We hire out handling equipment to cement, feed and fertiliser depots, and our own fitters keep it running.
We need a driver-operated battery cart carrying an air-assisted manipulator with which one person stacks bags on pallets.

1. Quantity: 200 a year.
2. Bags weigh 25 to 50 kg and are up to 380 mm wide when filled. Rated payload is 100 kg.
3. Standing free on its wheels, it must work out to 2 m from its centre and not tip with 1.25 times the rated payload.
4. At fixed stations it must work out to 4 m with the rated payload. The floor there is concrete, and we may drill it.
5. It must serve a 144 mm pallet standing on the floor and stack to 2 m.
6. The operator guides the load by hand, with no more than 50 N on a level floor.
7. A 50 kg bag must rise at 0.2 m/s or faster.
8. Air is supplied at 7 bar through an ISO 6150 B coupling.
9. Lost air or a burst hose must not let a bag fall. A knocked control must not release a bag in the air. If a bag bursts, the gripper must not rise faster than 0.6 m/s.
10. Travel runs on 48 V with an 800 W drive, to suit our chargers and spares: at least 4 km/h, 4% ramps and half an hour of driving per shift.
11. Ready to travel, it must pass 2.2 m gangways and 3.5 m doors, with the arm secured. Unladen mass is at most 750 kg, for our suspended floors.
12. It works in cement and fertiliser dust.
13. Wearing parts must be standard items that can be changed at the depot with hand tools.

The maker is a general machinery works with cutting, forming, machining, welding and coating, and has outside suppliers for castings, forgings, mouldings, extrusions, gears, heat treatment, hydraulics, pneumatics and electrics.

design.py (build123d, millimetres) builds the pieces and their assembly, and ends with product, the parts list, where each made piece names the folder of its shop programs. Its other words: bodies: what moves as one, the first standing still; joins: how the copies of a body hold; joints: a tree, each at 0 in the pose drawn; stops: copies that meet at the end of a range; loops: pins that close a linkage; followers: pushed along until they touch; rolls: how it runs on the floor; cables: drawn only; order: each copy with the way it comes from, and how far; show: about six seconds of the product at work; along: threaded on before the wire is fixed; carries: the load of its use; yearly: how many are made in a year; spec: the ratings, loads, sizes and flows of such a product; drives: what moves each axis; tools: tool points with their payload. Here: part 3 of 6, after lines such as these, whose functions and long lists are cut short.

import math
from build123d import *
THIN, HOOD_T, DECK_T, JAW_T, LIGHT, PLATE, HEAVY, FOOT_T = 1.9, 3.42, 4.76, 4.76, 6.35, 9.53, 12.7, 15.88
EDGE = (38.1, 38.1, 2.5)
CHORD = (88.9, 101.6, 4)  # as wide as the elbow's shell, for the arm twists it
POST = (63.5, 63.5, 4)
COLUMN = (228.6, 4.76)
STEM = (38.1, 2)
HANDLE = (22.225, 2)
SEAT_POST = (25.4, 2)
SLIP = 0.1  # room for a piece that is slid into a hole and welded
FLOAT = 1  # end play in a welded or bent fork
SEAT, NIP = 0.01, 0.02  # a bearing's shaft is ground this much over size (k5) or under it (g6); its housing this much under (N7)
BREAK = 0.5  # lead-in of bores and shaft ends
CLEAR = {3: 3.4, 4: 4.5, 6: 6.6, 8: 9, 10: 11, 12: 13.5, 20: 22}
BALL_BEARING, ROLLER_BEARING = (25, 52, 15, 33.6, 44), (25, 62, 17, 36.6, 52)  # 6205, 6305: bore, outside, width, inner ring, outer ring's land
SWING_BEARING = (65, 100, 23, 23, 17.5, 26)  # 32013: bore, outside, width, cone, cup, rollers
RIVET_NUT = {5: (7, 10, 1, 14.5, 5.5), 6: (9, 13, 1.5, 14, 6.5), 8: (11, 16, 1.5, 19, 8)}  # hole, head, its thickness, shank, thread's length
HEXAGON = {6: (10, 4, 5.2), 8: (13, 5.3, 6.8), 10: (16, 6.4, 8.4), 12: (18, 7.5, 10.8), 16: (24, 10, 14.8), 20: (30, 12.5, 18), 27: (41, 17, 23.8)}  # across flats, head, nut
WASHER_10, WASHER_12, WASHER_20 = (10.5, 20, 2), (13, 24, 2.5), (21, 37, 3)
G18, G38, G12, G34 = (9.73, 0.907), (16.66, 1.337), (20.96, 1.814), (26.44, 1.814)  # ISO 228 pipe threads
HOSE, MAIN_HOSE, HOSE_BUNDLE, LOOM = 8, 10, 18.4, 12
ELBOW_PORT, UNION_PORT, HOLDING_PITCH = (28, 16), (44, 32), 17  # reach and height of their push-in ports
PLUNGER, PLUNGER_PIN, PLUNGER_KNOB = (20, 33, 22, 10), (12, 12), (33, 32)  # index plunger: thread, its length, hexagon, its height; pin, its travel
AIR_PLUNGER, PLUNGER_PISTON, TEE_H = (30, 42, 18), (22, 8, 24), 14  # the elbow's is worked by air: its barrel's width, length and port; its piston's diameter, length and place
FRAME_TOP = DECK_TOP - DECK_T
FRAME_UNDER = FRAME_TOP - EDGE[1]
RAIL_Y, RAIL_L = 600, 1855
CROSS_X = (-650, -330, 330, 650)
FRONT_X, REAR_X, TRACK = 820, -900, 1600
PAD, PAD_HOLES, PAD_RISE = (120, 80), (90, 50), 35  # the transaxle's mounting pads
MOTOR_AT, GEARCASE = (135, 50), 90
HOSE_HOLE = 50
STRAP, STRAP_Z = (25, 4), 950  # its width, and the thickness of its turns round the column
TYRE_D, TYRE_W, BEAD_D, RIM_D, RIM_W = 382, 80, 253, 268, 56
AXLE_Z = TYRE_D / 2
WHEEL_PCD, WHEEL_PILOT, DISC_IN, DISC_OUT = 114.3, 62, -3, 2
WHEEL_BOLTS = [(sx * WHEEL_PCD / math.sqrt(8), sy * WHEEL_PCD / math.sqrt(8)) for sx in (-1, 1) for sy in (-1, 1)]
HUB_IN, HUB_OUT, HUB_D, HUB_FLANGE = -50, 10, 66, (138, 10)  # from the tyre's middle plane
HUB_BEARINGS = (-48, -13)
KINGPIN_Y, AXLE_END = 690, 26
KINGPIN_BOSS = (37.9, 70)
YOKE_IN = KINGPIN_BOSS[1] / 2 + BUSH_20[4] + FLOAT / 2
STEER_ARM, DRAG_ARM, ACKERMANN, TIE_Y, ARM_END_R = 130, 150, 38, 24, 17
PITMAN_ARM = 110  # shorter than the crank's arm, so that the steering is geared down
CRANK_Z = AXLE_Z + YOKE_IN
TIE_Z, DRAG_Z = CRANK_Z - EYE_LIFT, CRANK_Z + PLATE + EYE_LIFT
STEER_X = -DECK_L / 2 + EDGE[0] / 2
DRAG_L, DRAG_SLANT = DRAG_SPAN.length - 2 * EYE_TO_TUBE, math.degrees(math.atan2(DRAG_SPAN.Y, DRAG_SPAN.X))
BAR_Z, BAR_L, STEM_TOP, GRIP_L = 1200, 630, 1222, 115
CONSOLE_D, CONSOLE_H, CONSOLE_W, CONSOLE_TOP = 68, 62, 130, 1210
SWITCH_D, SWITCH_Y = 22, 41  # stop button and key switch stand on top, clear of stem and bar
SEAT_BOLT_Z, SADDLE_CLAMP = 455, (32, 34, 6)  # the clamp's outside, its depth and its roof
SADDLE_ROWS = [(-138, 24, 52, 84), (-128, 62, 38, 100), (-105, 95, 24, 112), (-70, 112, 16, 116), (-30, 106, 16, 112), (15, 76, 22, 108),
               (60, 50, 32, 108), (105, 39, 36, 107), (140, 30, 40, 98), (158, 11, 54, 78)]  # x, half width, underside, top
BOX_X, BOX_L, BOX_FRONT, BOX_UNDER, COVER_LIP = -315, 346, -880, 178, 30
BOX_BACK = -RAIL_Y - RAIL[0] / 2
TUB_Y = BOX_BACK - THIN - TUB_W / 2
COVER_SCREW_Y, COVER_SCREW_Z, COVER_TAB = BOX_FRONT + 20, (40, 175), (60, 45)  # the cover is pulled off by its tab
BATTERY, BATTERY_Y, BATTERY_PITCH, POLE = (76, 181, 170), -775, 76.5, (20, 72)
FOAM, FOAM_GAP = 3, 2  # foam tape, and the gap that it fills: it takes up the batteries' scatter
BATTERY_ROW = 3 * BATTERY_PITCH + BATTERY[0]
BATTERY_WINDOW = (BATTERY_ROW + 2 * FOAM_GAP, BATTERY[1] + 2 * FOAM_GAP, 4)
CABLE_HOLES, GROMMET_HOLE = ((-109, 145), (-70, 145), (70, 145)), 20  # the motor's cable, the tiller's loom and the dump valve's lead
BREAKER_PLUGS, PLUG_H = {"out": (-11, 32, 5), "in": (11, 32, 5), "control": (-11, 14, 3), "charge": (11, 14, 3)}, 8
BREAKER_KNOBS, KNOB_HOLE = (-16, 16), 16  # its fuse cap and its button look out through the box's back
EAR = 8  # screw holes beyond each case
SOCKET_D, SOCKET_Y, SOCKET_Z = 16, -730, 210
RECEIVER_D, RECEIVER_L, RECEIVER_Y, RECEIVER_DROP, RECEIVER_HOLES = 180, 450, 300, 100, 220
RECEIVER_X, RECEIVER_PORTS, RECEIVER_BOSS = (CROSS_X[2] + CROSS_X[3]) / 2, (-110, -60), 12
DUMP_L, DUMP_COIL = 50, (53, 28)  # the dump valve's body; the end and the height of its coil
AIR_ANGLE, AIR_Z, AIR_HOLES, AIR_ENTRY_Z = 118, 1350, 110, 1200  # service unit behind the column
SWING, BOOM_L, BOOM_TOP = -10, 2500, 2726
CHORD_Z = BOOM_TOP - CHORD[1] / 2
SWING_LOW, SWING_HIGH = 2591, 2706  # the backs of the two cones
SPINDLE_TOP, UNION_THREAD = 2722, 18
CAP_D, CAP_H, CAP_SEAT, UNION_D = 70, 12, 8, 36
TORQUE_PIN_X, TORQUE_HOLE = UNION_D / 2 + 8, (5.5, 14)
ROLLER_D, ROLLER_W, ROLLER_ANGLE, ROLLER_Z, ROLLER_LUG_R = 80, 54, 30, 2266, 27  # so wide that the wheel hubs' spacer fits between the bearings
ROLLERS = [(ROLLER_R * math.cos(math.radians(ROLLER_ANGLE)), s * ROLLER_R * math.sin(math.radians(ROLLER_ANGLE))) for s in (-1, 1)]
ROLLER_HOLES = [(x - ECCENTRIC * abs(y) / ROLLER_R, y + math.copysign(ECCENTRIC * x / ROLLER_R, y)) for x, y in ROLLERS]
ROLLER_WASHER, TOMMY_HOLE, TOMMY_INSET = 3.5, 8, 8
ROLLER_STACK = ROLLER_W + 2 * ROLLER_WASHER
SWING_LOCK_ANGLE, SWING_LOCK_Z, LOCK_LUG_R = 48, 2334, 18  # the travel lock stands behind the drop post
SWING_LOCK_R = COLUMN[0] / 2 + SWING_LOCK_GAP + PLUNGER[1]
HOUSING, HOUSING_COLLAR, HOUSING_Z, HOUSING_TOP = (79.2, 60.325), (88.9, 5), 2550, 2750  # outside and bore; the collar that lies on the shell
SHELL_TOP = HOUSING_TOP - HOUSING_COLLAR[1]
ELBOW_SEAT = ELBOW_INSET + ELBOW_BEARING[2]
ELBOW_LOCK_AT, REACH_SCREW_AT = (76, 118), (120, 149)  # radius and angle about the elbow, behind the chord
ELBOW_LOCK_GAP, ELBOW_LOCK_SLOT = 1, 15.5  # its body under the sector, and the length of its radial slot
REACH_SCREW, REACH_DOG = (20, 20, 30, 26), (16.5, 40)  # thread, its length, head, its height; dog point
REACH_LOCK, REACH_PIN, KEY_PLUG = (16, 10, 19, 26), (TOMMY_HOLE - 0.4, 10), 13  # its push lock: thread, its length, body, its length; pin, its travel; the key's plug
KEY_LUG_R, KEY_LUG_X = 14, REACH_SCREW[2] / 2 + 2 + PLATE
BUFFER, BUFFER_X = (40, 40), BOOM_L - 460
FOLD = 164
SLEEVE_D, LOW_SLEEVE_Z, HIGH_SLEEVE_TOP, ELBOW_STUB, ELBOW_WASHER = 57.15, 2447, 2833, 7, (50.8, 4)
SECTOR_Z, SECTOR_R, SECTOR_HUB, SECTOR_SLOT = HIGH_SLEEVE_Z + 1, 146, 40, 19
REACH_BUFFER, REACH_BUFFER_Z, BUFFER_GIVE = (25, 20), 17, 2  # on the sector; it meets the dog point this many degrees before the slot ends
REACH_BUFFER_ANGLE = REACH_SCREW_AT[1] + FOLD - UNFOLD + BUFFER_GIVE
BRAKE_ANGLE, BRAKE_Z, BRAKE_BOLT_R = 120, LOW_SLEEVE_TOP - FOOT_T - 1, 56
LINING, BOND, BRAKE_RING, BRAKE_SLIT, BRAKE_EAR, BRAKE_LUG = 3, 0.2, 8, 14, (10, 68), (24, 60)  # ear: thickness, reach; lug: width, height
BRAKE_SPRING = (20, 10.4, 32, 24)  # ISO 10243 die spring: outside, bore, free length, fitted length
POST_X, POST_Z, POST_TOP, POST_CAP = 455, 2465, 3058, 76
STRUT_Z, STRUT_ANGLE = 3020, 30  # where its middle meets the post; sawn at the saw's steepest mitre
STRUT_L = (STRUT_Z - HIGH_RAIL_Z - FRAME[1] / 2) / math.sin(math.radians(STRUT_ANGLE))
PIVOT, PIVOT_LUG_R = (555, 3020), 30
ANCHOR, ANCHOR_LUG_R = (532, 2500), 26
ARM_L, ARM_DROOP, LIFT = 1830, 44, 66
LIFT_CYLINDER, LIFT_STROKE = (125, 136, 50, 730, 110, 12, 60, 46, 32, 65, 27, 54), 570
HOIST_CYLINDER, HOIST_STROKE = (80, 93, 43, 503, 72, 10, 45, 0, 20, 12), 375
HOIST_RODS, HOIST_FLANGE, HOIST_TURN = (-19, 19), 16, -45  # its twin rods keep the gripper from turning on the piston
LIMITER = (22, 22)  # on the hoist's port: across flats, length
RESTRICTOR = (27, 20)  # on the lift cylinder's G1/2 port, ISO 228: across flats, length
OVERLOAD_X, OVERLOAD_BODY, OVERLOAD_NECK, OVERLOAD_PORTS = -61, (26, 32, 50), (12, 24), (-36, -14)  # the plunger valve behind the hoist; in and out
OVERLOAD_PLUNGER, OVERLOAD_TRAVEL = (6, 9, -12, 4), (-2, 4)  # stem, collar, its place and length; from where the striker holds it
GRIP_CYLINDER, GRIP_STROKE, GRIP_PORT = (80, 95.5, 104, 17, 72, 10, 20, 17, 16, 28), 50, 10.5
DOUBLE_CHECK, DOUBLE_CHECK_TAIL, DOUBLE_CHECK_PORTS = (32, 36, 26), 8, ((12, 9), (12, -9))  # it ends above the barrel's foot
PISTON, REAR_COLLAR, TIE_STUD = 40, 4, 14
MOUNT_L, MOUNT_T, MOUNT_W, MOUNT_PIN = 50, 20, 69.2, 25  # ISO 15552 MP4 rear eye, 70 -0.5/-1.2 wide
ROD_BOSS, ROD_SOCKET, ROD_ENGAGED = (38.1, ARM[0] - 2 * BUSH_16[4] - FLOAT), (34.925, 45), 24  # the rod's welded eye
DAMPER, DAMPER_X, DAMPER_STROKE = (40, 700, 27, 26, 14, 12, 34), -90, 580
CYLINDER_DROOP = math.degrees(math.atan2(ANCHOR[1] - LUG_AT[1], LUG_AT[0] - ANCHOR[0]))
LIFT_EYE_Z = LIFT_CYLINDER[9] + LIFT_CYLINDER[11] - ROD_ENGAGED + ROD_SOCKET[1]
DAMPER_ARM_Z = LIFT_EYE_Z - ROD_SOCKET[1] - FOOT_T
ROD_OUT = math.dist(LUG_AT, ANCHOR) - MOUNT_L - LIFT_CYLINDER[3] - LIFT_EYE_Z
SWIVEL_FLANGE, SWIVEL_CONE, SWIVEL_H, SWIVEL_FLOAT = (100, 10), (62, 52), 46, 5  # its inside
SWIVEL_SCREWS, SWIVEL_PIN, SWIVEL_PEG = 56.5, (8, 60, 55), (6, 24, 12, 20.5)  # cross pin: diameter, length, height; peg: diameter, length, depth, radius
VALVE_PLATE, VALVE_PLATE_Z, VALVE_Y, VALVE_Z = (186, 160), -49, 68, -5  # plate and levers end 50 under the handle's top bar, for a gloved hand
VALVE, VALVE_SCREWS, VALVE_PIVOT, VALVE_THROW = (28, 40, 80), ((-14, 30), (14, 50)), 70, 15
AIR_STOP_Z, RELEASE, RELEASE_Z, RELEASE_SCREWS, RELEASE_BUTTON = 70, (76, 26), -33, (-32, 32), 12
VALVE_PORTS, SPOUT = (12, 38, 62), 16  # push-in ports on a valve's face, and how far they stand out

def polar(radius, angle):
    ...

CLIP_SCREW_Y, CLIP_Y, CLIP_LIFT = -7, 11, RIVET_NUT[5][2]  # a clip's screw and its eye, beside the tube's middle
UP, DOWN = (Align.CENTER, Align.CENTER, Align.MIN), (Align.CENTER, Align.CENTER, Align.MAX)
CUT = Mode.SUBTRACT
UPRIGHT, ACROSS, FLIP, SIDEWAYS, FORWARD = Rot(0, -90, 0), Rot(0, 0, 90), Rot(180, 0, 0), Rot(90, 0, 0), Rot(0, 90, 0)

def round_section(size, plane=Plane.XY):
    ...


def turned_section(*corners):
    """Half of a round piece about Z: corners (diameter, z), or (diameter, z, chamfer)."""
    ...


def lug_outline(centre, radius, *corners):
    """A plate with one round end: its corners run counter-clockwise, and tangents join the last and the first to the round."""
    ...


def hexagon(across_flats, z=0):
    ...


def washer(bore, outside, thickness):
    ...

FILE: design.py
def make_grease_nipple():
    with BuildPart() as nipple:
        revolve(turned_section((2, -5), (6, -5, 0.6), (6, 0), (4.5, 0), (4.5, 7), (6.5, 8), (6.5, 9), (4, 11), (2, 11)), Axis.Z)
        extrude(hexagon(7), amount=3)
    return nipple.part


def rod_end(size, female):
    """The ball's bore runs along Z, the shank along X."""
    bore, _, width, eye, ball, reach = size
    with BuildPart() as body:
        Cylinder(eye / 2, width)
        fillet(body.edges().filter_by(GeomType.CIRCLE), 1.5)
        with Locations(Pos(reach, 0, 0) * FORWARD):
            Cylinder(0.68 * bore if female else bore / 2 - 0.001, reach - eye / 2 + 2.5, align=DOWN)
        if female:
            with BuildSketch(Plane.YZ.offset(reach)):
                RegularPolygon(0.75 * bore, 6, major_radius=False)
            extrude(amount=-bore / 2)
            with Locations(Pos(reach, 0, 0) * FORWARD):
                Cylinder(bore / 2, 1.75 * bore, align=DOWN, mode=CUT)
        Sphere(ball / 2 + 0.03, mode=CUT)
    return body.part


def rod_end_ball(size):
    bore, width, _, _, ball, _ = size
    with BuildPart() as ring:
        Sphere(ball / 2)
        Box(ball, ball, width, mode=Mode.INTERSECT)
        Cylinder(bore / 2, width, mode=CUT)
    return ring.part


def stud_buffer(size, stud):
    with BuildPart() as buffer:
        revolve(turned_section((0, -stud), (8, -stud, 0.8), (8, 0), (size[0], 0), size, (0, size[1])), Axis.Z)
    return buffer.part


def make_brake_lining():
    with BuildPart() as lining:
        with BuildSketch():
            add(round_section((SLEEVE_D + 2 * LINING, LINING)))
            Rectangle(SLEEVE_D, BRAKE_SLIT, align=(Align.MIN, Align.CENTER), mode=CUT)
        extrude(amount=FOOT_T)
    return lining.part


def make_brake_spring():
    outside, bore, _, fitted = BRAKE_SPRING
    return washer(bore, outside, fitted)


def make_reach_lock():
    """Its shoulder bears on z = 0. Pushed in, its pin latches; the key lets it spring back."""
    (thread, length, body, height), bore = REACH_LOCK, REACH_PIN[0] + SLIP
    with BuildPart() as lock:
        revolve(turned_section((bore, -length), (thread, -length, 0.9), (thread, 0), (body, 0), (body, height, 1), (KEY_PLUG + SLIP, height), (KEY_PLUG + SLIP, 0), (bore, 0)), Axis.Z)
    return lock.part


def make_reach_lock_pin():
    (pin, travel), (_, length, _, height) = REACH_PIN, REACH_LOCK
    with BuildPart() as plunger:
        revolve(turned_section((0, -length - travel), (pin, -length - travel, 1), (pin, 0), (KEY_PLUG, 0), (KEY_PLUG, height, BREAK), (0, height)), Axis.Z)
        with Locations((0, 0, height)):
            Box(2, 8, 16, align=DOWN, mode=CUT)  # keyway
    return plunger.part


def dowel_pin(d, length):
    """Ground m6; it is pressed into a hole that is reamed under size."""
    with BuildPart() as pin:
        revolve(turned_section((0, 0), (d + SEAT, 0, BREAK), (d + SEAT, length, BREAK), (0, length)), Axis.Z)
    return pin.part


def make_plunger_body():
    thread, length, flats, height = PLUNGER
    with BuildPart() as body:
        Cylinder(thread / 2, length, align=DOWN)
        chamfer(body.edges().group_by(Axis.Z)[0], 0.9)
        extrude(hexagon(flats), amount=height)
        Cylinder(PLUNGER_PIN[0] / 2 + 0.03, 4 * length, mode=CUT)
    return body.part


def make_plunger_pin():
    (pin, travel), (knob, height), low = PLUNGER_PIN, PLUNGER_KNOB, PLUNGER[3] + 0.3
    tip = -PLUNGER[1] - travel
    with BuildPart() as plunger:
        revolve(turned_section((0, tip), (pin, tip, 1), (pin, low), (0.6 * knob, low), (0.6 * knob, low + 0.3 * height), (knob, low + 0.6 * height), (knob, low + height, 6),
                               (0, low + height)), Axis.Z)
    return plunger.part


def make_air_plunger_body():
    """Air at its port draws the pin back; without air a spring pushes it out."""
    (width, length, port), (piston, thick, place) = AIR_PLUNGER, PLUNGER_PISTON
    with BuildPart() as body:
        add(make_plunger_body())
        with BuildSketch(Plane.XY.offset(PLUNGER[3])):
            RectangleRounded(width, width, 6)
        extrude(amount=length)
        Cylinder(PLUNGER_PIN[0] / 2 + 0.03, place, align=UP, mode=CUT)
        with Locations((0, 0, place)):
            Cylinder(piston / 2 + 0.05, thick + PLUNGER_PIN[1], align=UP, mode=CUT)
            Cylinder(1, length, align=UP, mode=CUT)  # vents the spring's side
        with Locations(Pos(0, -width / 2, port) * SIDEWAYS):
            Cylinder(G18[0] / 2, 7, align=DOWN, mode=CUT)
            Cylinder(1.5, width / 2, align=DOWN, mode=CUT)
    return body.part


def make_air_plunger_pin():
    (pin, travel), (piston, thick, place) = PLUNGER_PIN, PLUNGER_PISTON
    tip = -PLUNGER[1] - travel
    with BuildPart() as plunger:
        revolve(turned_section((0, tip), (pin, tip, 1), (pin, place), (piston, place), (piston, place + thick), (0, place + thick)), Axis.Z)
    return plunger.part


def tube_plug(size):
    w, h, wall = size
    with BuildPart() as plug:
        with BuildSketch():
            RectangleRounded(h, w, 2 * wall)
        extrude(amount=3)
        with BuildSketch():
            RectangleRounded(h - 2 * wall, w - 2 * wall, wall)
            RectangleRounded(h - 2 * wall - 4, w - 2 * wall - 4, 1, mode=CUT)
        extrude(amount=-14)
    return plug.part


def round_plug(size):
    ribs = size[0] - 2 * size[1] + 0.08
    with BuildPart() as plug:
        revolve(turned_section((0, -9), (ribs, -9, 0.6), (ribs, 0), (size[0], 0), (size[0], 3, 1), (0, 3)), Axis.Z)
    return plug.part


def make_gripper_strap():
    """As it is kept, wound round the column and buckled; its hooks are left out."""
    width, turns = STRAP
    with BuildPart() as strap:
        Cylinder(COLUMN[0] / 2 + turns, width)
        with Locations((0, -COLUMN[0] / 2 - turns, 0)):
            Box(50, 16, width + 6)  # cam buckle
        Cylinder(COLUMN[0] / 2, 2 * width, mode=CUT)
    return strap.part


def hose_clip(bore):
    """Its screw stands at the origin; the hose runs along X."""
    reach, outside = CLIP_Y - CLIP_SCREW_Y, bore / 2 + 1.5
    with BuildPart() as clip:
        with BuildSketch(Plane.YZ):
            with Locations((-6, 0)):
                Rectangle(reach + 6, 1.5, align=Align.MIN)
            with Locations((reach, outside + 0.2)):
                Circle(outside)
                Circle(bore / 2, mode=CUT)
        extrude(amount=6, both=True)
        Cylinder(2.65, 1.5, align=UP, mode=CUT)
    return clip.part


# ======== Bought: wheels, drive and the driver's place

def make_tyre():
    middle, depth = (TYRE_D + BEAD_D) / 4, (TYRE_D - BEAD_D) / 2
    with BuildPart() as tyre:
        with BuildSketch(Plane.XZ):
            with Locations((middle, 0)):
                RectangleRounded(depth, TYRE_W, 28)
            with Locations((BEAD_D / 2 + 8, 0)):
                Rectangle(16, RIM_W)
                Rectangle(20, RIM_W - 24, mode=CUT)
            with Locations((middle, 0)):
                RectangleRounded(depth - 20, TYRE_W - 16, 20, mode=CUT)
            with Locations(*[(RIM_D / 2 - 10, s * (RIM_W / 2 + 10)) for s in (-1, 1)]):
                Rectangle(20.4, 20, mode=CUT)  # room for the rim's flanges
            with Locations(*[(TYRE_D / 2 - drop, s * z) for s in (-1, 1) for z, drop in ((6, 0), (18, 1))]):
                Rectangle(7, 3, mode=CUT)  # tread grooves
        revolve(axis=Axis.Z)
    return tyre.part


def make_rim():
    w = RIM_W / 2
    with BuildPart() as rim:
        revolve(turned_section((RIM_D, w + 3), (RIM_D, w), (BEAD_D, w), (BEAD_D, 18), (232, 12), (232, -12), (BEAD_D, -18), (BEAD_D, -w), (RIM_D, -w), (RIM_D, -w - 3), (BEAD_D - 5, -w - 3, 2),
                               (BEAD_D - 5, -20), (227, -14), (227, 0), (204, 0), (190, 10), (176, 10), (158, DISC_IN), (WHEEL_PILOT, DISC_IN), (WHEEL_PILOT, DISC_OUT), (154, DISC_OUT),
                               (172, 14), (194, 14), (208, 4), (227, 4), (227, 14), (BEAD_D - 5, 20), (BEAD_D - 5, w + 3, 2)), Axis.Z)
        with Locations(*WHEEL_BOLTS):
            Cylinder(CLEAR[10] / 2, 20, mode=CUT)
        with Locations(Pos(119, 0, 16) * Rot(0, -50, 0)):
            Cylinder(4, 24, align=UP)  # valve
    return rim.part


def make_dust_cap():
    seat = BALL_BEARING[1] + 0.5  # over its ribs
    with BuildPart() as cap:
        revolve(turned_section((seat - 4, -6), (seat, -6, 0.6), (seat, 0), (seat + 6, 0), (seat + 6, 11, 5), (0, 11), (0, 9), (seat - 4, 9)), Axis.Z)
    return cap.part


def make_transaxle():
    half = TRACK / 2 - 65
    with BuildPart() as axle:
        Cylinder(25, 2 * half, rotation=(90, 0, 0))
        with BuildSketch(Plane.XZ):
            add(lug_outline(MOTOR_AT, 62, (-22, 57), (-72, 20), (-66, -36), (0, -76), (50, -60)))
        extrude(amount=GEARCASE / 2, both=True)
        with Locations(*[Pos(0, s * half, 0) * Rot(-90 * s, 0, 0) for s in (-1, 1)]):
            Cylinder(72, 5, align=UP)  # brake back plates
        with Locations(*[(0, s * RAIL_Y, PAD_RISE) for s in (-1, 1)]):
            Box(*PAD, 12, align=DOWN)
            Box(60, 40, PAD_RISE, align=DOWN)
            with GridLocations(*PAD_HOLES, 2, 2):
                Cylinder(CLEAR[10] / 2, 12, align=DOWN, mode=CUT)
        with Locations(*[(-66, s * (half - 12), 0) for s in (-1, 1)]):
            Box(54, 24, 14)  # brake cam levers
        with Locations((-85, 0, 0)):
            Cylinder(5, 2 * half - 24, rotation=(90, 0, 0))  # their cross shaft
        with Locations(*[Pos(0, s * TRACK / 2, 0) * Rot(-90 * s, 0, 0) for s in (-1, 1)]):
            Cylinder(12.55, TRACK / 2 - 40, align=DOWN, mode=CUT)
            with Locations((0, 0, -95)):
                Cylinder(17.1, 10.2, mode=CUT)
    return axle.part


def make_drive_motor():
    with BuildPart() as motor:
        revolve(turned_section((0, 0), (120, 0), (120, 14), (112, 14), (112, 150), (120, 150), (120, 175, 8), (0, 175)), Axis.Z)
        with Locations((0, 0, 14)):
            with PolarLocations(57, 18):
                Box(8, 3, 136, align=UP)
        with Locations(Pos(0, 0, 162) * FORWARD):
            Cylinder(10, 76, align=UP)  # cable gland
    return motor.part


def make_half_shaft():
    drum = HUB_FLANGE[0]
    with BuildPart() as shaft:
        revolve(turned_section((0, 45 - TRACK / 2), (25, 45 - TRACK / 2), (25, -100), (34, -100), (34, -90), (25, -90), (25, -20), (drum - 12, -20), (drum - 12, -58), (drum, -58),
                               (drum, DISC_IN, 1), (WHEEL_PILOT - 0.2, DISC_IN), (WHEEL_PILOT - 0.2, HUB_OUT, 1), (44, HUB_OUT), (44, HUB_OUT + 11, 4), (0, HUB_OUT + 11)), Axis.Z)
        with Locations((0, 0, DISC_IN)):
            with Locations(*WHEEL_BOLTS):
                Cylinder(5, 14, align=DOWN, mode=CUT)
    return shaft.part


def make_saddle():
    with BuildPart() as saddle:
        for x, half, under, top in SADDLE_ROWS:
            with BuildSketch(Plane.YZ.offset(x)):
                with Locations((0, (under + top) / 2)):
                    RectangleRounded(2 * half, top - under, 0.46 * min(2 * half, top - under))
        loft()
        with Locations((0, 0, SADDLE_CLAMP[2])):
            Cone(26, 34, 30, align=UP)  # its pan
    return saddle.part


def make_saddle_clamp():
    """A slit band with its bolt; z = 0 is the post's top."""
    outside, depth, roof = SADDLE_CLAMP
    with BuildPart() as clamp:
        revolve(turned_section((0, -depth), (outside, -depth), (outside, 0), (outside + 20, 0), (outside + 20, roof), (0, roof)), Axis.Z)
        with Locations((-outside / 2 - 6, 0, -depth / 2)):
            Box(20, 14, 20)
            Box(30, 2, depth, mode=CUT)
        with Locations(Pos(-outside / 2 - 8, 0, -depth / 2) * SIDEWAYS):
            Cylinder(4, 32)
        with BuildSketch(*[Plane.XZ.offset(y) for y in (-13, 7)]):
            with Locations((-outside / 2 - 8, -depth / 2)):
                RegularPolygon(HEXAGON[8][0] / 2, 6, major_radius=False)
        extrude(amount=6)
        Cylinder(SEAT_POST[0] / 2, depth, align=DOWN, mode=CUT)
    return clamp.part


def grip_section(*housing):
    """z = 0 is the handlebar's end."""
    start, bore = (housing[-1][1], HANDLE[0]) if housing else (-GRIP_L, 21.6)  # plain rubber is stretched on
    return turned_section((0, 0), (bore, 0), (bore, start), *(housing[::-1] or [(38, start, 1), (38, start + 5), (32, start + 5)]), (32, -6), (35, -6), (35, 4, 2), (0, 4))


def make_grip():
    with BuildPart() as grip:
        revolve(grip_section(), Axis.Z)
    return grip.part


def make_throttle():
    with BuildPart() as grip:
        revolve(grip_section((32, -GRIP_L), (50, -GRIP_L, 3), (50, -GRIP_L - 28, 3)), Axis.Z)
        with Locations((0, 18, -GRIP_L - 14)):
            Box(26, 26, 22, align=(Align.CENTER, Align.MIN, Align.CENTER))  # Hall sensor and its lead
    return grip.part


def make_reverse_switch():
    with BuildPart() as switch:
        with BuildSketch():
            RectangleRounded(46, 44, 12)
            with Locations((-25, 0)):
                Rectangle(8, 18)  # rocker
            Circle(HANDLE[0] / 2, mode=CUT)
        extrude(amount=26)
    return switch.part


def make_brake_lever():
    """z runs outward along the handlebar, x forward."""
    with BuildPart() as lever:
        with BuildSketch(Plane.XZ):
            Polygon((14, -10), (58, -22), (66, 0), (60, 30), (74, 120), (66, 122), (50, 32), (42, 12), (14, 10), align=None)
        extrude(amount=7, both=True)
        Cylinder(18, 20)
        with Locations((48, 0, -14)):
            Cylinder(5, 26, align=DOWN)  # cable adjuster
        Cylinder(HANDLE[0] / 2, 20, mode=CUT)
    return lever.part


def make_clamping_lever():
    with BuildPart() as lever:
        revolve(turned_section((0, -45), (8, -45, 0.8), (8, 0), (14, 0), (14, 6), (20, 6), (20, 30, 3), (0, 30)), Axis.Z)
        with BuildSketch(Plane.XZ):
            Polygon((0, 16), (66, 38), (64, 47), (0, 28), align=None)
        extrude(amount=7, both=True)
    return lever.part


def panel_switch(bezel):
    """z = 0 is the panel's face."""
    with BuildPart() as body:
        revolve(turned_section((0, -13), (SWITCH_D, -13, 0.6), (SWITCH_D, 0), (30, 0), (30, bezel, 1.2), (18.2, bezel), (18.2, 2), (0, 2)), Axis.Z)
    return body.part


def make_stop_head():
    with BuildPart() as head:
        revolve(turned_section((0, 2), (18.1, 2), (18.1, 18), (30, 18, 1), (30, 34, 5), (0, 34)), Axis.Z)
    return head.part


def make_key():
    with BuildPart() as key:
        revolve(turned_section((0, 2), (18.1, 2), (18.1, 10, 0.6), (0, 10)), Axis.Z)
        with BuildSketch(Plane.XZ):
            with Locations((0, 15)):
                Rectangle(8, 12)
            with Locations((0, 28)):
                RectangleRounded(24, 20, 7)
        extrude(amount=1, both=True)
    return key.part


def make_contact_block():
    with BuildPart() as block:
        with Locations((0, 0, -THIN)):
            Cylinder(14.5, 12, align=DOWN)
        with Locations((0, 0, -THIN - 12)):
            Box(30, 20, 28, align=DOWN)
        Cylinder(SWITCH_D / 2, 13.5, align=DOWN, mode=CUT)
    return block.part


def make_battery():
    with BuildPart() as battery:
        Box(*BATTERY, align=UP)
        fillet(battery.edges().filter_by(Axis.Z), 4)
        with Locations(*[(POLE[0], s * POLE[1], BATTERY[2]) for s in (-1, 1)]):
            Box(14, 14, 8, align=UP)
    return battery.part


def make_frame_foam():
    with BuildPart() as tape:
        with BuildSketch():
            RectangleRounded(*BATTERY_WINDOW)
            offset(amount=-FOAM, mode=CUT)
        extrude(amount=9)
    return tape.part


def make_bar_foam():
    with BuildPart() as tape:
        Box(BATTERY_ROW, 25, FOAM, align=DOWN)
    return tape.part


def wall_case(size, plugs, ears_across, fins=0, knobs=()):
    """An electrical unit with two screw ears, standing on z = 0; its keyed plugs look along +y."""
    w, h, depth = size
    ears = (w + 2 * EAR, 0, 2, 1) if ears_across else (0, h + 2 * EAR, 1, 2)
    with BuildPart() as case:
        Box(w, h, depth, align=UP)
        chamfer(case.edges().group_by(Axis.Z)[-1], 2)
        with BuildSketch():
            SlotCenterToCenter(max(ears[:2]), 14, rotation=0 if ears_across else 90)
            with GridLocations(*ears):
                Circle(2.4, mode=CUT)
        extrude(amount=2)
        for x, z, lead in plugs.values():
            with Locations(Pos(x, h / 2, z) * Rot(-90, 0, 0)):
                Box(lead + 4, lead + 3, PLUG_H, align=UP)
                with Locations((0, lead / 2 + 2, 0)):
                    Box(2, 2, PLUG_H, align=UP)
        for y in knobs:
            with Locations((0, y, 0)):
                Cylinder(KNOB_HOLE / 2 - 1, 16, align=DOWN)
        if fins:
            with Locations((0, 0, depth)):
                with GridLocations(0, h / (fins + 1), 1, fins):
                    Box(w, 4, 5, align=DOWN, mode=CUT)
    return case.part


def make_charging_socket():
    with BuildPart() as socket:
        revolve(turned_section((0, -16), (SOCKET_D, -16, 0.6), (SOCKET_D, 0), (20, 0), (20, 6, 1), (12, 6), (12, -4), (0, -4)), Axis.Z)
    return socket.part


def make_socket_nut():
    with BuildPart() as nut:
        extrude(hexagon(19), amount=2.5)
        Cylinder(SOCKET_D / 2, 2.5, align=UP, mode=CUT)
    return nut.part


# ======== Bought: air

def spout(hose, length):
    """A push-in port along Z."""
    with BuildPart() as port:
        revolve(turned_section((0, 0), (hose + 6, 0), (hose + 6, length - 3, 0.5), (hose + 2, length - 3), (hose + 2, length - 2), (hose + 5, length - 2), (hose + 5, length),
                               (hose + 0.2, length), (hose + 0.2, length - 10), (0, length - 10)), Axis.Z)
    return port.part


def cylinder_cap(size, front, port, rods=(0,)):
    """The cylinder's front face lies on z = 0, its rod points to +z, and its ports to +y."""
    _, width, cap, body, square, screw, collar, nose, rod = size[:9]
    face, out = (0, 1) if front else (-body, -1)
    with BuildPart() as part:
        with BuildSketch(Plane.XY.offset(face)):
            RectangleRounded(width, width, 0.12 * width)
        extrude(amount=-out * cap)
        with Locations((0, 0, face)):
            if nose or not front:
                Cylinder(collar / 2, nose if front else REAR_COLLAR, align=UP if front else DOWN)
            with GridLocations(square, square, 2, 2):
                Cylinder(screw / 2, 2 * cap, mode=CUT)
            if front:
                with Locations(*[(x, 0) for x in rods]):
                    Cylinder(rod / 2 + 0.05, 2 * cap, mode=CUT)
        with Locations(Pos(0, width / 2, face - out * cap / 2) * SIDEWAYS):
            Cylinder(port[0] / 2, 20, mode=CUT)
            Cylinder(3, width / 2 - 6, align=UP, mode=CUT)
            with Locations((0.3 * width, 0)):
                Cylinder(3, 4, mode=CUT)  # cushion screw
        with Locations((0, rod / 2 + 6, face - out * cap / 2)):
            Cylinder(3, cap / 2, align=DOWN if front else UP, mode=CUT)  # passage to the barrel
    return part.part

def cylinder_barrel(size, stroke):
    bore, width, cap, body, square, screw = size[:6]
    with BuildPart() as barrel:
        with BuildSketch(Plane.XY.offset(cap - body)):
            Circle(bore / 2 + 4.5)
            for angle in (45, 135):
                SlotCenterToCenter(square * math.sqrt(2), width - square - 4, rotation=angle)  # ribs round the tie rods
        extrude(amount=body - 2 * cap)
        with Locations((0, 0, -body / 2)):
            with GridLocations(square, square, 2, 2):
                Cylinder(screw / 2, body - 2 * cap + 2 * TIE_STUD)
        with Locations((0, 0, cap - body)):
            Cylinder(bore / 2, PISTON + stroke + 2, align=UP, mode=CUT)
            Cylinder(bore / 2 - 8, body, align=UP, mode=CUT)  # the cushion's sleeve
    return barrel.part


def cylinder_rod(size):
    bore, _, cap, body, _, _, _, _, rod, shoulder, thread, length = size
    back = cap - body
    with BuildPart() as part:
        revolve(turned_section((0, back), (bore - 0.1, back, 1), (bore - 0.1, back + PISTON + 2, 1), (rod, back + PISTON + 2), (rod, shoulder), (thread, shoulder), (thread, shoulder + length, 1),
                               (0, shoulder + length)), Axis.Z)
        with Locations(*[(s * (rod - 1.5), 0, shoulder) for s in (-1, 1)]):
            Box(rod, rod, 7, align=DOWN, mode=CUT)  # spanner flats
    return part.part


def make_hoist_rod():
    """Piston, twin rods and their flange; the flange has a collar and four M8 for the swivel."""
    bore, width, cap, body, _, _, collar, _, rod, gap = HOIST_CYLINDER
    back = cap - body
    with BuildPart() as part:
        revolve(turned_section((0, back), (bore - 0.1, back, 1), (bore - 0.1, back + PISTON + 2, 1), (0, back + PISTON + 2)), Axis.Z)
        with Locations(*[(x, 0, gap) for x in HOIST_RODS]):
            Cylinder(rod / 2, gap - back - PISTON, align=DOWN)
        with BuildSketch(Plane.XY.offset(gap)):
            RectangleRounded(width, width, 0.12 * width)
            with GridLocations(SWIVEL_SCREWS, SWIVEL_SCREWS, 2, 2):
                Circle(4, mode=CUT)
        extrude(amount=HOIST_FLANGE)
        with Locations((0, 0, gap + HOIST_FLANGE)):
            Cylinder(collar / 2, REAR_COLLAR, align=UP)
    return part.part


def make_grip_barrel():
    """Its front face lies on z = 0, its rod points to +z, and its ports to +y."""
    bore, width, body, wall, square, screw, rod = GRIP_CYLINDER[:7]
    with BuildPart() as barrel:
        with BuildSketch():
            RectangleRounded(width, width, 10)
        extrude(amount=-body)
        with Locations((0, 0, -body / 2)):
            Cylinder(bore / 2, body - 2 * wall, mode=CUT)
        Cylinder(rod / 2 + 0.05, wall, align=DOWN, mode=CUT)
        with GridLocations(square, square, 2, 2):
            Cylinder(screw / 2, wall, align=DOWN, mode=CUT)
        with Locations(*[Pos(0, width / 2, z) * SIDEWAYS for z in (-GRIP_PORT, GRIP_PORT - body)]):
            Cylinder(G18[0] / 2, 20, align=UP, mode=CUT)
        with Locations((0, width / 2 - 16, -body / 2)):
            Cylinder(2, body - 2 * GRIP_PORT, mode=CUT)  # passages to the bore
    return barrel.part


def make_grip_rod():
    bore, _, body, wall, _, _, rod, shoulder, thread, length = GRIP_CYLINDER
    back, face = wall - body, -wall - GRIP_STROKE
    with BuildPart() as part:
        revolve(turned_section((0, back), (bore - 0.1, back, 1), (bore - 0.1, face, 1), (rod, face), (rod, shoulder), (thread, shoulder), (thread, shoulder + length, 1),
                               (0, shoulder + length)), Axis.Z)
        with Locations(*[(s * (rod - 1.5), 0, shoulder) for s in (-1, 1)]):
            Box(rod, rod, 7, align=DOWN, mode=CUT)  # spanner flats
    return part.part


def make_rear_mount():
    """ISO 15552 MP4: the pin runs along Y, the cylinder lies toward +x."""
    _, width, _, _, square, screw, collar = LIFT_CYLINDER[:7]
    with BuildPart() as mount:
        with BuildSketch(Plane.YZ.offset(MOUNT_L)):
            RectangleRounded(width, width, 0.12 * width)
            with GridLocations(square, square, 2, 2):
                Circle(CLEAR[screw] / 2, mode=CUT)
        extrude(amount=-MOUNT_T)
        with BuildSketch(Plane.YZ.offset(MOUNT_L - MOUNT_T)):
            with GridLocations(square, square, 2, 2):
                Circle(0.75 * screw + 0.7)
        extrude(amount=6, mode=CUT)
        with BuildSketch(Plane.XZ):
            add(lug_outline((0, 0), 25, (MOUNT_L - MOUNT_T, -34), (MOUNT_L - MOUNT_T, 34)))
            Circle(MOUNT_PIN / 2, mode=CUT)
        extrude(amount=MOUNT_W / 2, both=True)
        with Locations(Pos(MOUNT_L, 0, 0) * FORWARD):
            Cylinder(collar / 2 + SLIP, REAR_COLLAR + 0.5, align=DOWN, mode=CUT)
    return mount.part


def make_damper():
    """Its shoulder lies on z = 0, and its rod points to +z; behind the stroke lies its oil's reserve."""
    body, length, nose, nose_l, rod = DAMPER[:5]
    back = -2 * PISTON - DAMPER_STROKE
    with BuildPart() as tube:
        revolve(turned_section((0, -length), (body, -length, 2), (body, 0, 1), (nose, 0), (nose, nose_l, 1), (rod + 0.1, nose_l), (rod + 0.1, -PISTON), (body - 4, -PISTON),
                               (body - 4, back), (0, back)), Axis.Z)
    return tube.part


def make_damper_rod():
    """As it stands when the lift's rod is right in."""
    body, _, _, _, rod, thread, length = DAMPER
    piston, back, collar = body - 4.1, (DAMPER_STROKE - LIFT_STROKE) / 2 - 2 * PISTON - DAMPER_STROKE, DAMPER_ARM_Z - 8
    with BuildPart() as part:
        revolve(turned_section((0, back), (piston, back, 1), (piston, back + PISTON, 1), (rod, back + PISTON), (rod, DAMPER_ARM_Z), (thread, DAMPER_ARM_Z),
                               (thread, DAMPER_ARM_Z + length, 1), (0, DAMPER_ARM_Z + length)), Axis.Z)
        extrude(hexagon(19, collar), amount=DAMPER_ARM_Z - collar)
    return part.part


def make_lift_restrictor():
    """It screws into the lift cylinder's port, and the holding valve into it. Air goes in through its orifice, and out past it."""
    flats, length = RESTRICTOR
    with BuildPart() as body:
        extrude(hexagon(flats), amount=length)
        Cylinder(G12[0] / 2, 8, align=DOWN)
        with Locations((0, 0, length)):
            Cylinder(G12[0] / 2, 12, align=DOWN, mode=CUT)
            Cylinder(3, length + 8, align=DOWN, mode=CUT)  # orifice and poppet left out
    return body.part


def make_hoist_limiter():
    """It screws into the hoist's port, and the check valve into it."""
    flats, length = LIMITER
    with BuildPart() as body:
        extrude(hexagon(flats), amount=length)
        Cylinder(G38[0] / 2, 8, align=DOWN)
        with Locations(Pos(0, 0, 7) * FORWARD):
            Cylinder(6.5, flats, align=UP)  # its sealed spring housing
        with Locations((0, 0, length)):
            Cylinder(G38[0] / 2, 10, align=DOWN, mode=CUT)
            Cylinder(3, length + 8, align=DOWN, mode=CUT)
    return body.part


def make_overload_valve():
    """Its shoulder lies on z = 0, its plunger points to +z, and its ports to +y."""
    (stem, collar, place, thick), (low, high) = OVERLOAD_PLUNGER, OVERLOAD_TRAVEL
    with BuildPart() as valve:
        Box(*OVERLOAD_BODY, align=DOWN)
        chamfer(valve.edges().filter_by(Axis.Z), 1.5)
        Cylinder(OVERLOAD_NECK[0] / 2, OVERLOAD_NECK[1], align=UP)
        with Locations(*[Pos(0, OVERLOAD_BODY[1] / 2, z) * Rot(-90, 0, 0) for z in OVERLOAD_PORTS]):
            add(spout(HOSE, SPOUT))
        with Locations((0, 0, -OVERLOAD_BODY[2])):
            Cone(5, 7, 12, align=DOWN)  # exhaust silencer
        with Locations((0, 0, place + low)):
            Cylinder(collar / 2 + 0.1, thick + high - low, align=UP, mode=CUT)
            Cylinder(stem / 2 + 0.05, OVERLOAD_BODY[2], align=UP, mode=CUT)
    return valve.part


def make_overload_plunger():
    (stem, collar, place, thick), tip = OVERLOAD_PLUNGER, HOIST_CYLINDER[9] + HOIST_FLANGE + SWIVEL_FLANGE[1]
    with BuildPart() as plunger:
        revolve(turned_section((0, place), (collar, place), (collar, place + thick), (stem, place + thick), (stem, tip, 1), (0, tip)), Axis.Z)
    return plunger.part


def make_lock_tee():
    """Its thread points to -z, and the hose runs through it along X."""
    with BuildPart() as tee:
        Cylinder(G18[0] / 2, 6, align=DOWN)
        extrude(hexagon(14), amount=5)
        Cylinder(6, TEE_H, align=UP)
        with Locations((0, 0, TEE_H)):
            Cylinder(7, 12, rotation=(0, 90, 0))
        with Locations(*[Pos(6 * s, 0, TEE_H) * Rot(0, 90 * s, 0) for s in (-1, 1)]):
            add(spout(HOSE, SPOUT))
        with Locations((0, 0, TEE_H)):
            Cylinder(3, 12 + 2 * SPOUT, rotation=(0, 90, 0), mode=CUT)
            Cylinder(2.5, TEE_H + 6, align=DOWN, mode=CUT)
    return tee.part


def flow_control(port):
    """A one-way throttle elbow: its thread points to -z, its hose to +x."""
    with BuildPart() as elbow:
        revolve(turned_section((0, -8), (port[0], -8, 0.8), (port[0], 0), (18, 0), (18, 25, 1), (9, 25), (9, 32, 1), (0, 32)), Axis.Z)
        extrude(hexagon(port[0] + 3), amount=6)
        with Locations(Pos(0, 0, ELBOW_PORT[1]) * FORWARD):
            add(spout(HOSE, ELBOW_PORT[0]))
            Cylinder(2.5, ELBOW_PORT[0], align=UP, mode=CUT)
        with Locations((0, 0, -8)):
            Cylinder(3, ELBOW_PORT[1] + 12, align=UP, mode=CUT)
    return elbow.part


def silencer(port):
    with BuildPart() as plug:
        revolve(turned_section((0, -8), (port[0], -8, 0.8), (port[0], 0), (port[0], 5), (port[0] - 4, 14, 1), (0, 14)), Axis.Z)
        extrude(hexagon(port[0] + 3), amount=5)
        with Locations((0, 0, -8)):
            Cylinder(4, 18, align=UP, mode=CUT)
    return plug.part


def row_of(count):
    return [(k - (count - 1) / 2) * HOLDING_PITCH for k in range(count)]


def holding_valve(port, lines, through=0):
    """A pilot-operated check that screws into a cylinder's port. Its lines look along +x, and those that go on to another cylinder along +z."""
    with BuildPart() as valve:
        Box(32, lines * HOLDING_PITCH + 2, 24, align=UP)
        chamfer(valve.edges().group_by(Axis.Z)[-1], 2)
        Cylinder(port[0] / 2, 8, align=DOWN)
        with Locations(*[Pos(16, y, 13) * FORWARD for y in row_of(lines)], *[(0, y, 24) for y in row_of(lines)[:through]]):
            add(spout(HOSE, SPOUT))
        with Locations(Pos(-16, 0, 13) * FORWARD):
            Cylinder(4, 4, align=DOWN)  # the button that bleeds the cylinder
        with Locations((0, 0, -8)):
            Cylinder(3, 24, align=UP, mode=CUT)
    return valve.part


def make_grip_check():
    """A double check in the port that shuts the jaws: both lines look along +z, and the one that goes on to the other port along +x."""
    length, width, height = DOUBLE_CHECK
    with BuildPart() as valve:
        with Locations((-DOUBLE_CHECK_TAIL, 0, 0)):
            Box(*DOUBLE_CHECK, align=(Align.MIN, Align.CENTER, Align.MIN))
        chamfer(valve.edges().group_by(Axis.Z)[-1], 1)
        Cylinder(G18[0] / 2, 8, align=DOWN)
        with Locations(Pos(length - DOUBLE_CHECK_TAIL, 0, ELBOW_PORT[1]) * FORWARD, *[(x, y, height) for x, y in DOUBLE_CHECK_PORTS]):
            add(spout(HOSE, SPOUT))
        with Locations(Pos(length / 2, -width / 2, height / 2) * SIDEWAYS):
            Cylinder(4, 4, align=UP)  # the button that bleeds the cylinder looks sideways, above the guard
        with Locations((0, 0, -8)):
            Cylinder(3, 24, align=UP, mode=CUT)
    return valve.part


def hand_valve(side):
    """Its back lies on x = 0. It takes the supply on that side, and its two lines leave its face."""
    depth, width, height = VALVE
    with BuildPart() as valve:
        Box(depth, width, height, align=(Align.MIN, Align.CENTER, Align.MIN))
        chamfer(valve.edges().filter_by(Axis.Z), 1.5)
        with Locations(*[Pos(depth, 0, z) * FORWARD for z in VALVE_PORTS[::2]]):
            add(spout(HOSE, SPOUT))
        with Locations(Pos(depth / 2, side * width / 2, VALVE_PORTS[1]) * Rot(-90 * side, 0, 0)):
            add(spout(HOSE, SPOUT))
        with Locations(*[(depth / 2 + 3, s * 10, 0) for s in (-1, 1)]):
            Cone(4, 6, 9, align=DOWN)  # exhaust silencers
        with Locations(*[Pos(0, y, z) * FORWARD for y, z in VALVE_SCREWS]):
            Cylinder(CLEAR[4] / 2, depth, align=UP, mode=CUT)
        with Locations(Pos(depth / 2, 0, VALVE_PIVOT) * FORWARD):
            Cylinder(6.05, 20.2, mode=CUT)
        with Locations(*[Pos(depth / 2, 0, VALVE_PIVOT) * Rot(a, 0, 0) for a in (-VALVE_THROW, 0, VALVE_THROW)]):
            Box(6.4, 6, height, align=UP, mode=CUT)  # the lever's gate
    return valve.part


def make_valve_lever():
    with BuildPart() as lever:
        Cylinder(6, 20, rotation=(0, 90, 0))
        Cylinder(3, 46, align=UP)
        with Locations((0, 0, 50)):
            Sphere(9)
    return lever.part


def make_air_stop_head():
    with BuildPart() as head:
        add(panel_switch(11))
        add(make_stop_head())
    return head.part


def make_stop_valve():
    """It stands behind its panel, whose face is z = 0: the supply comes in at its back, and a tee at its foot feeds both hand valves."""
    depth, tee = VALVE[0], VALVE_Z + VALVE_PORTS[1] - AIR_STOP_Z
    with BuildPart() as valve:
        with BuildSketch(Plane.XY.offset(-DECK_T)):
            Circle(14.5)
            Rectangle(10 - tee, 20, align=(Align.MAX, Align.CENTER))
        extrude(amount=-depth)
        with Locations(Pos(0, 0, -DECK_T - depth) * FLIP, *[Pos(tee, s * 10, -DECK_T - depth / 2) * Rot(-90 * s, 0, 0) for s in (-1, 1)]):
            add(spout(HOSE, SPOUT))
        Cylinder(SWITCH_D / 2, 13.5, align=DOWN, mode=CUT)
    return valve.part


def make_release_valve():
    """Its back lies on x = 0; in, out and pilot are on its face."""
    depth, (width, height) = VALVE[0], RELEASE
    with BuildPart() as valve:
        Box(depth, width, height, align=(Align.MIN, Align.CENTER, Align.CENTER))
        chamfer(valve.edges().filter_by(Axis.Y), 1.5)
        with Locations(*[Pos(depth, y, 0) * FORWARD for y in row_of(3)]):
            add(spout(HOSE, SPOUT))
        with Locations(Pos(depth / 2, width / 2, 0) * SIDEWAYS):
            Cylinder(7, 12, align=DOWN)  # its setting screw, sealed
        with Locations(UPRIGHT):
            Cylinder(RELEASE_BUTTON / 2, DECK_T + 8, align=UP)  # the button that opens it for empty jaws
        with Locations(*[Pos(0, y, 0) * FORWARD for y in RELEASE_SCREWS]):
            Cylinder(CLEAR[4] / 2, depth, align=UP, mode=CUT)
    return valve.part


def make_dump_valve():
    """It screws into the receiver's outlet; its hose leaves along +z, its lead along +x."""
    reach, z = DUMP_COIL
    with BuildPart() as valve:
        Cylinder(G38[0] / 2, 8, align=DOWN)
        extrude(hexagon(22), amount=6)
        with Locations((0, 0, 6)):
            Box(30, 30, DUMP_L - 6, align=UP)
        with Locations(Pos(0, 0, z) * FORWARD):
            Box(28, 22, reach - PLUG_H, align=UP)  # coil
            Box(8, 7, reach, align=UP)  # its keyed plug
        with Locations(Pos(0, -15, z) * SIDEWAYS):
            Cone(9, 7, 18, align=UP)  # exhaust silencer
        with Locations((0, 0, DUMP_L)):
            add(spout(MAIN_HOSE, SPOUT))
        with Locations((0, 0, -8)):
            Cylinder(4, 20, align=UP, mode=CUT)
    return valve.part


def make_union_stem():
    """z = 0 is the spindle's top."""
    with BuildPart() as stem:
        revolve(turned_section((MAIN_HOSE + 0.2, -14), (G34[0], -14, 1), (G34[0], 0), (18, 0), (18, 41.6), (24, 41.6), (24, 43), (0, 43), (0, UNION_PORT[1] + 4), (7, UNION_PORT[1] + 4), (7, 2),
                               (MAIN_HOSE + 0.2, 2)), Axis.Z)
        extrude(hexagon(30), amount=6.9)
        extrude(hexagon(14, 43), amount=6)
        Cylinder(3.5, 7, align=UP, mode=CUT)
        with Locations(Pos(0, 0, UNION_PORT[1]) * FORWARD):
            Cylinder(3, 20, mode=CUT)
    return stem.part


def make_union_body():
    with BuildPart() as body:
        with Locations((0, 0, 7)):
            Cylinder(UNION_D / 2, 34.5, align=UP)
        chamfer(body.edges().group_by(Axis.Z)[0], 1)
        with Locations(Pos(0, 0, UNION_PORT[1]) * FORWARD):
            add(spout(HOSE, UNION_PORT[0]))
            Cylinder(3, UNION_PORT[0], align=UP, mode=CUT)
        with Locations((TORQUE_PIN_X, 0, UNION_PORT[1] - 5)):
            Cylinder(2.5, 16, align=DOWN)  # torque pin
        Cylinder(9.03, 50, align=UP, mode=CUT)
        with Locations((0, 0, UNION_PORT[1])):
            Cylinder(13, 7, mode=CUT)
    return body.part


def make_service_unit():
    """Coupling, filter-regulator with gauge, check valve, and a lockable shut-off that vents all behind it; its bracket lies on x = 0."""
    with BuildPart() as unit:
        Box(3, 26, AIR_HOLES + 20, align=(Align.MIN, Align.CENTER, Align.CENTER))
        Box(62, 124, 40, align=(Align.MIN, Align.CENTER, Align.CENTER))
        with Locations((38, -38, 20)):
            Cylinder(17, 48, align=UP)  # regulator's knob
        with Locations((38, -38, -20)):
            Cylinder(20, 85, align=DOWN)  # filter's bowl
        with Locations((38, 38, 20)):
            Cylinder(15, 24, align=UP)  # shut-off
        with Locations(Pos(62, -38, 0) * FORWARD):
            Cylinder(19, 18, align=UP)  # gauge
        with Locations(Pos(38, -62, 0) * SIDEWAYS):
            Cylinder(10, 20, align=UP)
            Cylinder(6, 42, align=UP)  # ISO 6150 B coupling plug
            Cylinder(3.6, 42, align=UP, mode=CUT)
        with Locations(Pos(38, 38, -20) * FLIP):
            add(spout(MAIN_HOSE, SPOUT))
        with Locations(*[Pos(0, 0, s * AIR_HOLES / 2) * FORWARD for s in (-1, 1)]):
            Cylinder(CLEAR[6] / 2, 3, align=UP, mode=CUT)
    return unit.part


def grommet(wall):
    with BuildPart() as ring:
        revolve(turned_section((12, -wall - 3), (GROMMET_HOLE + 2, -wall - 3), (GROMMET_HOLE + 2, -wall), (GROMMET_HOLE, -wall), (GROMMET_HOLE, 0), (GROMMET_HOLE + 6, 0),
                               (GROMMET_HOLE + 6, 3, 1), (12, 3)), Axis.Z)
    return ring.part


def make_hose_bush():
    with BuildPart() as bush:
        revolve(turned_section((HOSE_HOLE - 8, -12, 1), (HOSE_HOLE + 0.4, -12, 1), (HOSE_HOLE + 0.4, 0), (HOSE_HOLE + 8, 0), (HOSE_HOLE + 8, 3, 1), (HOSE_HOLE - 8, 3, 2)), Axis.Z)
    return bush.part


def make_receiver():
    feet = CROSS_X[3] - CROSS_X[2]
    with BuildPart() as tank:
        Cylinder(RECEIVER_D / 2, RECEIVER_L, rotation=(0, 90, 0))
        fillet(tank.edges().filter_by(GeomType.CIRCLE), 55)
        with Locations(*[(s * feet / 2, 0, RECEIVER_DROP) for s in (-1, 1)]):
            Box(30, RECEIVER_HOLES + 24, 4, align=DOWN)
            Box(4, 120, 45, align=DOWN)
            with GridLocations(0, RECEIVER_HOLES, 1, 2):
                Cylinder(CLEAR[6] / 2, 4, align=DOWN, mode=CUT)
        with Locations(Pos(RECEIVER_PORTS[0], 3 - RECEIVER_D / 2, 0) * SIDEWAYS):
            add(spout(MAIN_HOSE, SPOUT + 3))
        with Locations(Pos(RECEIVER_PORTS[1], -RECEIVER_D / 2 - RECEIVER_BOSS, 0) * SIDEWAYS):
            Cylinder(13, RECEIVER_BOSS + 3, align=DOWN)
            Cylinder(G38[0] / 2, 10, align=DOWN, mode=CUT)
        with Locations((0, 0, 2 - RECEIVER_D / 2)):
            Cylinder(7, 14, align=DOWN)  # drain
        with Locations(Pos(100, 2 - RECEIVER_D / 2, 0) * SIDEWAYS):
            Cylinder(8, 40, align=UP)  # safety valve
        with BuildPart(mode=CUT) as room:
            Cylinder(RECEIVER_D / 2 - 2.5, RECEIVER_L - 5, rotation=(0, 90, 0))
            fillet(room.edges().filter_by(GeomType.CIRCLE), 52.5)
        with Locations(*[Pos(x, 6 - RECEIVER_D / 2, 0) * SIDEWAYS for x in RECEIVER_PORTS]):
            Cylinder(3.5, SPOUT, align=UP, mode=CUT)
    return tank.part


# ======== Where things stand

def facing(origin, x_dir, z_dir):
    return Location(Plane(origin, x_dir=x_dir, z_dir=z_dir))


def both_ends(place, length):
    """The two ends of a boss that stands on place, each looking outward."""
    return [place * FLIP, place * Pos(0, 0, length)]


def tube_ends(start, end, y, z):
    return both_ends(Pos(start, y, z) * FORWARD, end - start)


def astride(frame, x, z, gap, thickness):
    """Two upright plates, gap apart."""
    return [frame * Pos(x, y, z) * SIDEWAYS for y in (-gap / 2, gap / 2 + thickness)]


def across(frame, x, z, grip):
    """A pin or boss that crosses a link, from its +y side."""
    return frame * Pos(x, grip / 2, z) * SIDEWAYS


def past(pin, grip):
    return pin * Pos(0, 0, grip + FLOAT / 2 + 0.05)


SIDES = (-1, 1)  # the driver's right, then left
EDGE_Z = FRAME_TOP - EDGE[1] / 2
WHEELS = [Pos(x, s * TRACK / 2, AXLE_Z) * Rot(-90 * s, 0, 0) for x in (FRONT_X, REAR_X) for s in SIDES]
KNUCKLES = [Pos(FRONT_X, s * KINGPIN_Y, AXLE_Z) for s in SIDES]
BOSSES = [Pos(FRONT_X, y, AXLE_Z - KINGPIN_BOSS[1] / 2) for y in (-KINGPIN_Y, KINGPIN_Y, 0)]
KINGPINS = [k * Pos(0, 0, YOKE_IN + PLATE) * FLIP for k in KNUCKLES]
CRANK = Pos(FRONT_X, 0, CRANK_Z)
CRANK_PIN = CRANK * Pos(0, 0, PLATE) * FLIP
EYES = [Pos(STEER_X, -PITMAN_ARM, DRAG_Z) * Rot(0, 0, DRAG_SLANT), Pos(FRONT_X, -DRAG_ARM, DRAG_Z) * Rot(0, 0, DRAG_SLANT) * Rot(0, 180, 0),  # drag link, then each tie rod from the middle out
        *[Pos(FRONT_X - STEER_ARM, s * y, TIE_Z) * Rot(0, 0, s * turn) for s in SIDES for y, turn in ((TIE_Y, 90), (KINGPIN_Y - ACKERMANN, -90))]]
TILLER = Pos(STEER_X, 0, 0)
BAR_ENDS = [TILLER * Pos(0, s * BAR_L / 2, BAR_Z) * Rot(-90 * s, 0, 0) for s in SIDES]
BRAKE = BAR_ENDS[0] * Pos(0, 0, -GRIP_L - 40)
REVERSE = BAR_ENDS[1] * Pos(0, 0, -GRIP_L - 30)
CONSOLE = TILLER * Pos(STEM[0] / 2, 0, CONSOLE_TOP)
SWITCHES = [CONSOLE * Pos(CONSOLE_D / 2, s * SWITCH_Y, 0) for s in SIDES]
TUB = Pos(BOX_X, TUB_Y, BOX_UNDER)
BACK = Pos(BOX_X, BOX_BACK - THIN, BOX_UNDER) * SIDEWAYS
COVER_SCREWS = [Pos(BOX_X + s * (BOX_L / 2 + THIN), COVER_SCREW_Y, BOX_UNDER + z) * Rot(0, 90 * s, 0) for s in SIDES for z in COVER_SCREW_Z]
BATTERIES = [Pos(BOX_X + (k - 1.5) * BATTERY_PITCH, BATTERY_Y, BOX_UNDER + THIN) for k in range(4)]
HOLD_DOWN = Pos(BOX_X, BATTERY_Y, BOX_UNDER + THIN + BATTERY[2] + FOAM_GAP)
SOCKET = Pos(BOX_X - BOX_L / 2, SOCKET_Y, BOX_UNDER + SOCKET_Z) * UPRIGHT
TRANSAXLE = Pos(REAR_X, 0, AXLE_Z)
MOTOR = TRANSAXLE * Pos(MOTOR_AT[0], GEARCASE / 2, MOTOR_AT[1]) * Rot(-90, 0, 0)
RECEIVER = Pos(RECEIVER_X, RECEIVER_Y, FRAME_UNDER - RIVET_NUT[6][2] - RECEIVER_DROP)
RECEIVER_NUTS = [Pos(x, RECEIVER_Y + s * RECEIVER_HOLES / 2, FRAME_UNDER) * FLIP for x in CROSS_X[2:] for s in SIDES]
DUMP = RECEIVER * Pos(RECEIVER_PORTS[1], -RECEIVER_D / 2 - RECEIVER_BOSS, 0) * SIDEWAYS
AIR = Rot(0, 0, AIR_ANGLE) * Pos(COLUMN[0] / 2, 0, 0)
BOOM = Rot(0, 0, SWING)
SWING_CUPS = [BOOM * Pos(0, 0, SWING_LOW + SWING_BEARING[2]) * FLIP, BOOM * Pos(0, 0, SWING_HIGH - SWING_BEARING[2])]
UNION = BOOM * Pos(0, 0, SPINDLE_TOP)
ROLLER_PLACES = [BOOM * Pos(x, y, ROLLER_Z) for x, y in ROLLERS]
ROLLER_PINS = [BOOM * facing((x, y, ROLLER_Z + ROLLER_STACK / 2), (a - x, b - y, 0), (0, 0, -1)) for (x, y), (a, b) in zip(ROLLER_HOLES, ROLLERS)]
SWING_LOCK = BOOM * Rot(0, 0, SWING_LOCK_ANGLE) * Pos(SWING_LOCK_R, 0, SWING_LOCK_Z) * FORWARD
BALL_BEARINGS = [w * Pos(0, 0, z) for w in WHEELS[:2] for z in HUB_BEARINGS]
ROLLER_BEARINGS = [p * Pos(0, 0, z) for p in ROLLER_PLACES for z in (-ROLLER_W / 2, ROLLER_W / 2 - ROLLER_BEARING[2])]
ELBOW = BOOM * Pos(BOOM_L, 0, 0)
ELBOW_CUPS = [ELBOW * Pos(0, 0, HOUSING_Z + ELBOW_SEAT) * FLIP, ELBOW * Pos(0, 0, HOUSING_TOP - ELBOW_SEAT)]
ELBOW_LOCK = ELBOW * Pos(*polar(*ELBOW_LOCK_AT), SECTOR_Z - ELBOW_LOCK_GAP - PLUNGER[1]) * FLIP
LOCK_TEE = ELBOW_LOCK * Pos(0, -AIR_PLUNGER[0] / 2, AIR_PLUNGER[2]) * SIDEWAYS
REACH_STOP = ELBOW * Pos(*polar(*REACH_SCREW_AT), SHELL_TOP - HEAVY)
KEY_LUG = REACH_STOP * Pos(-KEY_LUG_X, 0, TOMMY_INSET - REACH_SCREW[3]) * UPRIGHT
ELBOW_BRAKE = ELBOW * Rot(0, 0, BRAKE_ANGLE) * Pos(0, 0, BRAKE_Z)
BRAKE_BOLT = ELBOW_BRAKE * Pos(BRAKE_BOLT_R, 0, FOOT_T / 2) * SIDEWAYS
BRAKE_SEAT = BRAKE_BOLT * Pos(0, 0, BRAKE_SLIT / 2 + BRAKE_EAR[0] + WASHER_10[2])
BUFFER_NUTS = [BOOM * Pos(BUFFER_X, s * CHORD[0] / 2, CHORD_Z) * Rot(-90 * s, 0, 0) for s in SIDES]
HEAD = ELBOW * Rot(0, 0, -FOLD)
REACH_PAD = HEAD * Rot(0, 0, REACH_BUFFER_ANGLE) * facing((REACH_SCREW_AT[0], -REACH_DOG[0] / 2 - REACH_BUFFER[1], SECTOR_Z + PLATE + REACH_BUFFER_Z), (-1, 0, 0), (0, 1, 0))
STRUT = HEAD * Pos(POST_X - POST[1] / 2, 0, STRUT_Z) * Rot(0, -STRUT_ANGLE, 0) * Pos(-STRUT_L, 0, 0)
LIFT_ARM = HEAD * Pos(PIVOT[0], 0, PIVOT[1]) * Rot(0, ARM_DROOP, 0)
MOUNT = HEAD * Pos(ANCHOR[0], 0, ANCHOR[1]) * Rot(0, CYLINDER_DROOP, 0)
RAM = MOUNT * facing((MOUNT_L + LIFT_CYLINDER[3], 0, 0), (0, 1, 0), (1, 0, 0))
RAM_EYE = RAM * facing((0, 0, ROD_OUT + LIFT_EYE_Z), (0, 0, -1), (1, 0, 0))
ROD_EYE = RAM_EYE * Pos(0, 0, -ROD_BOSS[1] / 2)
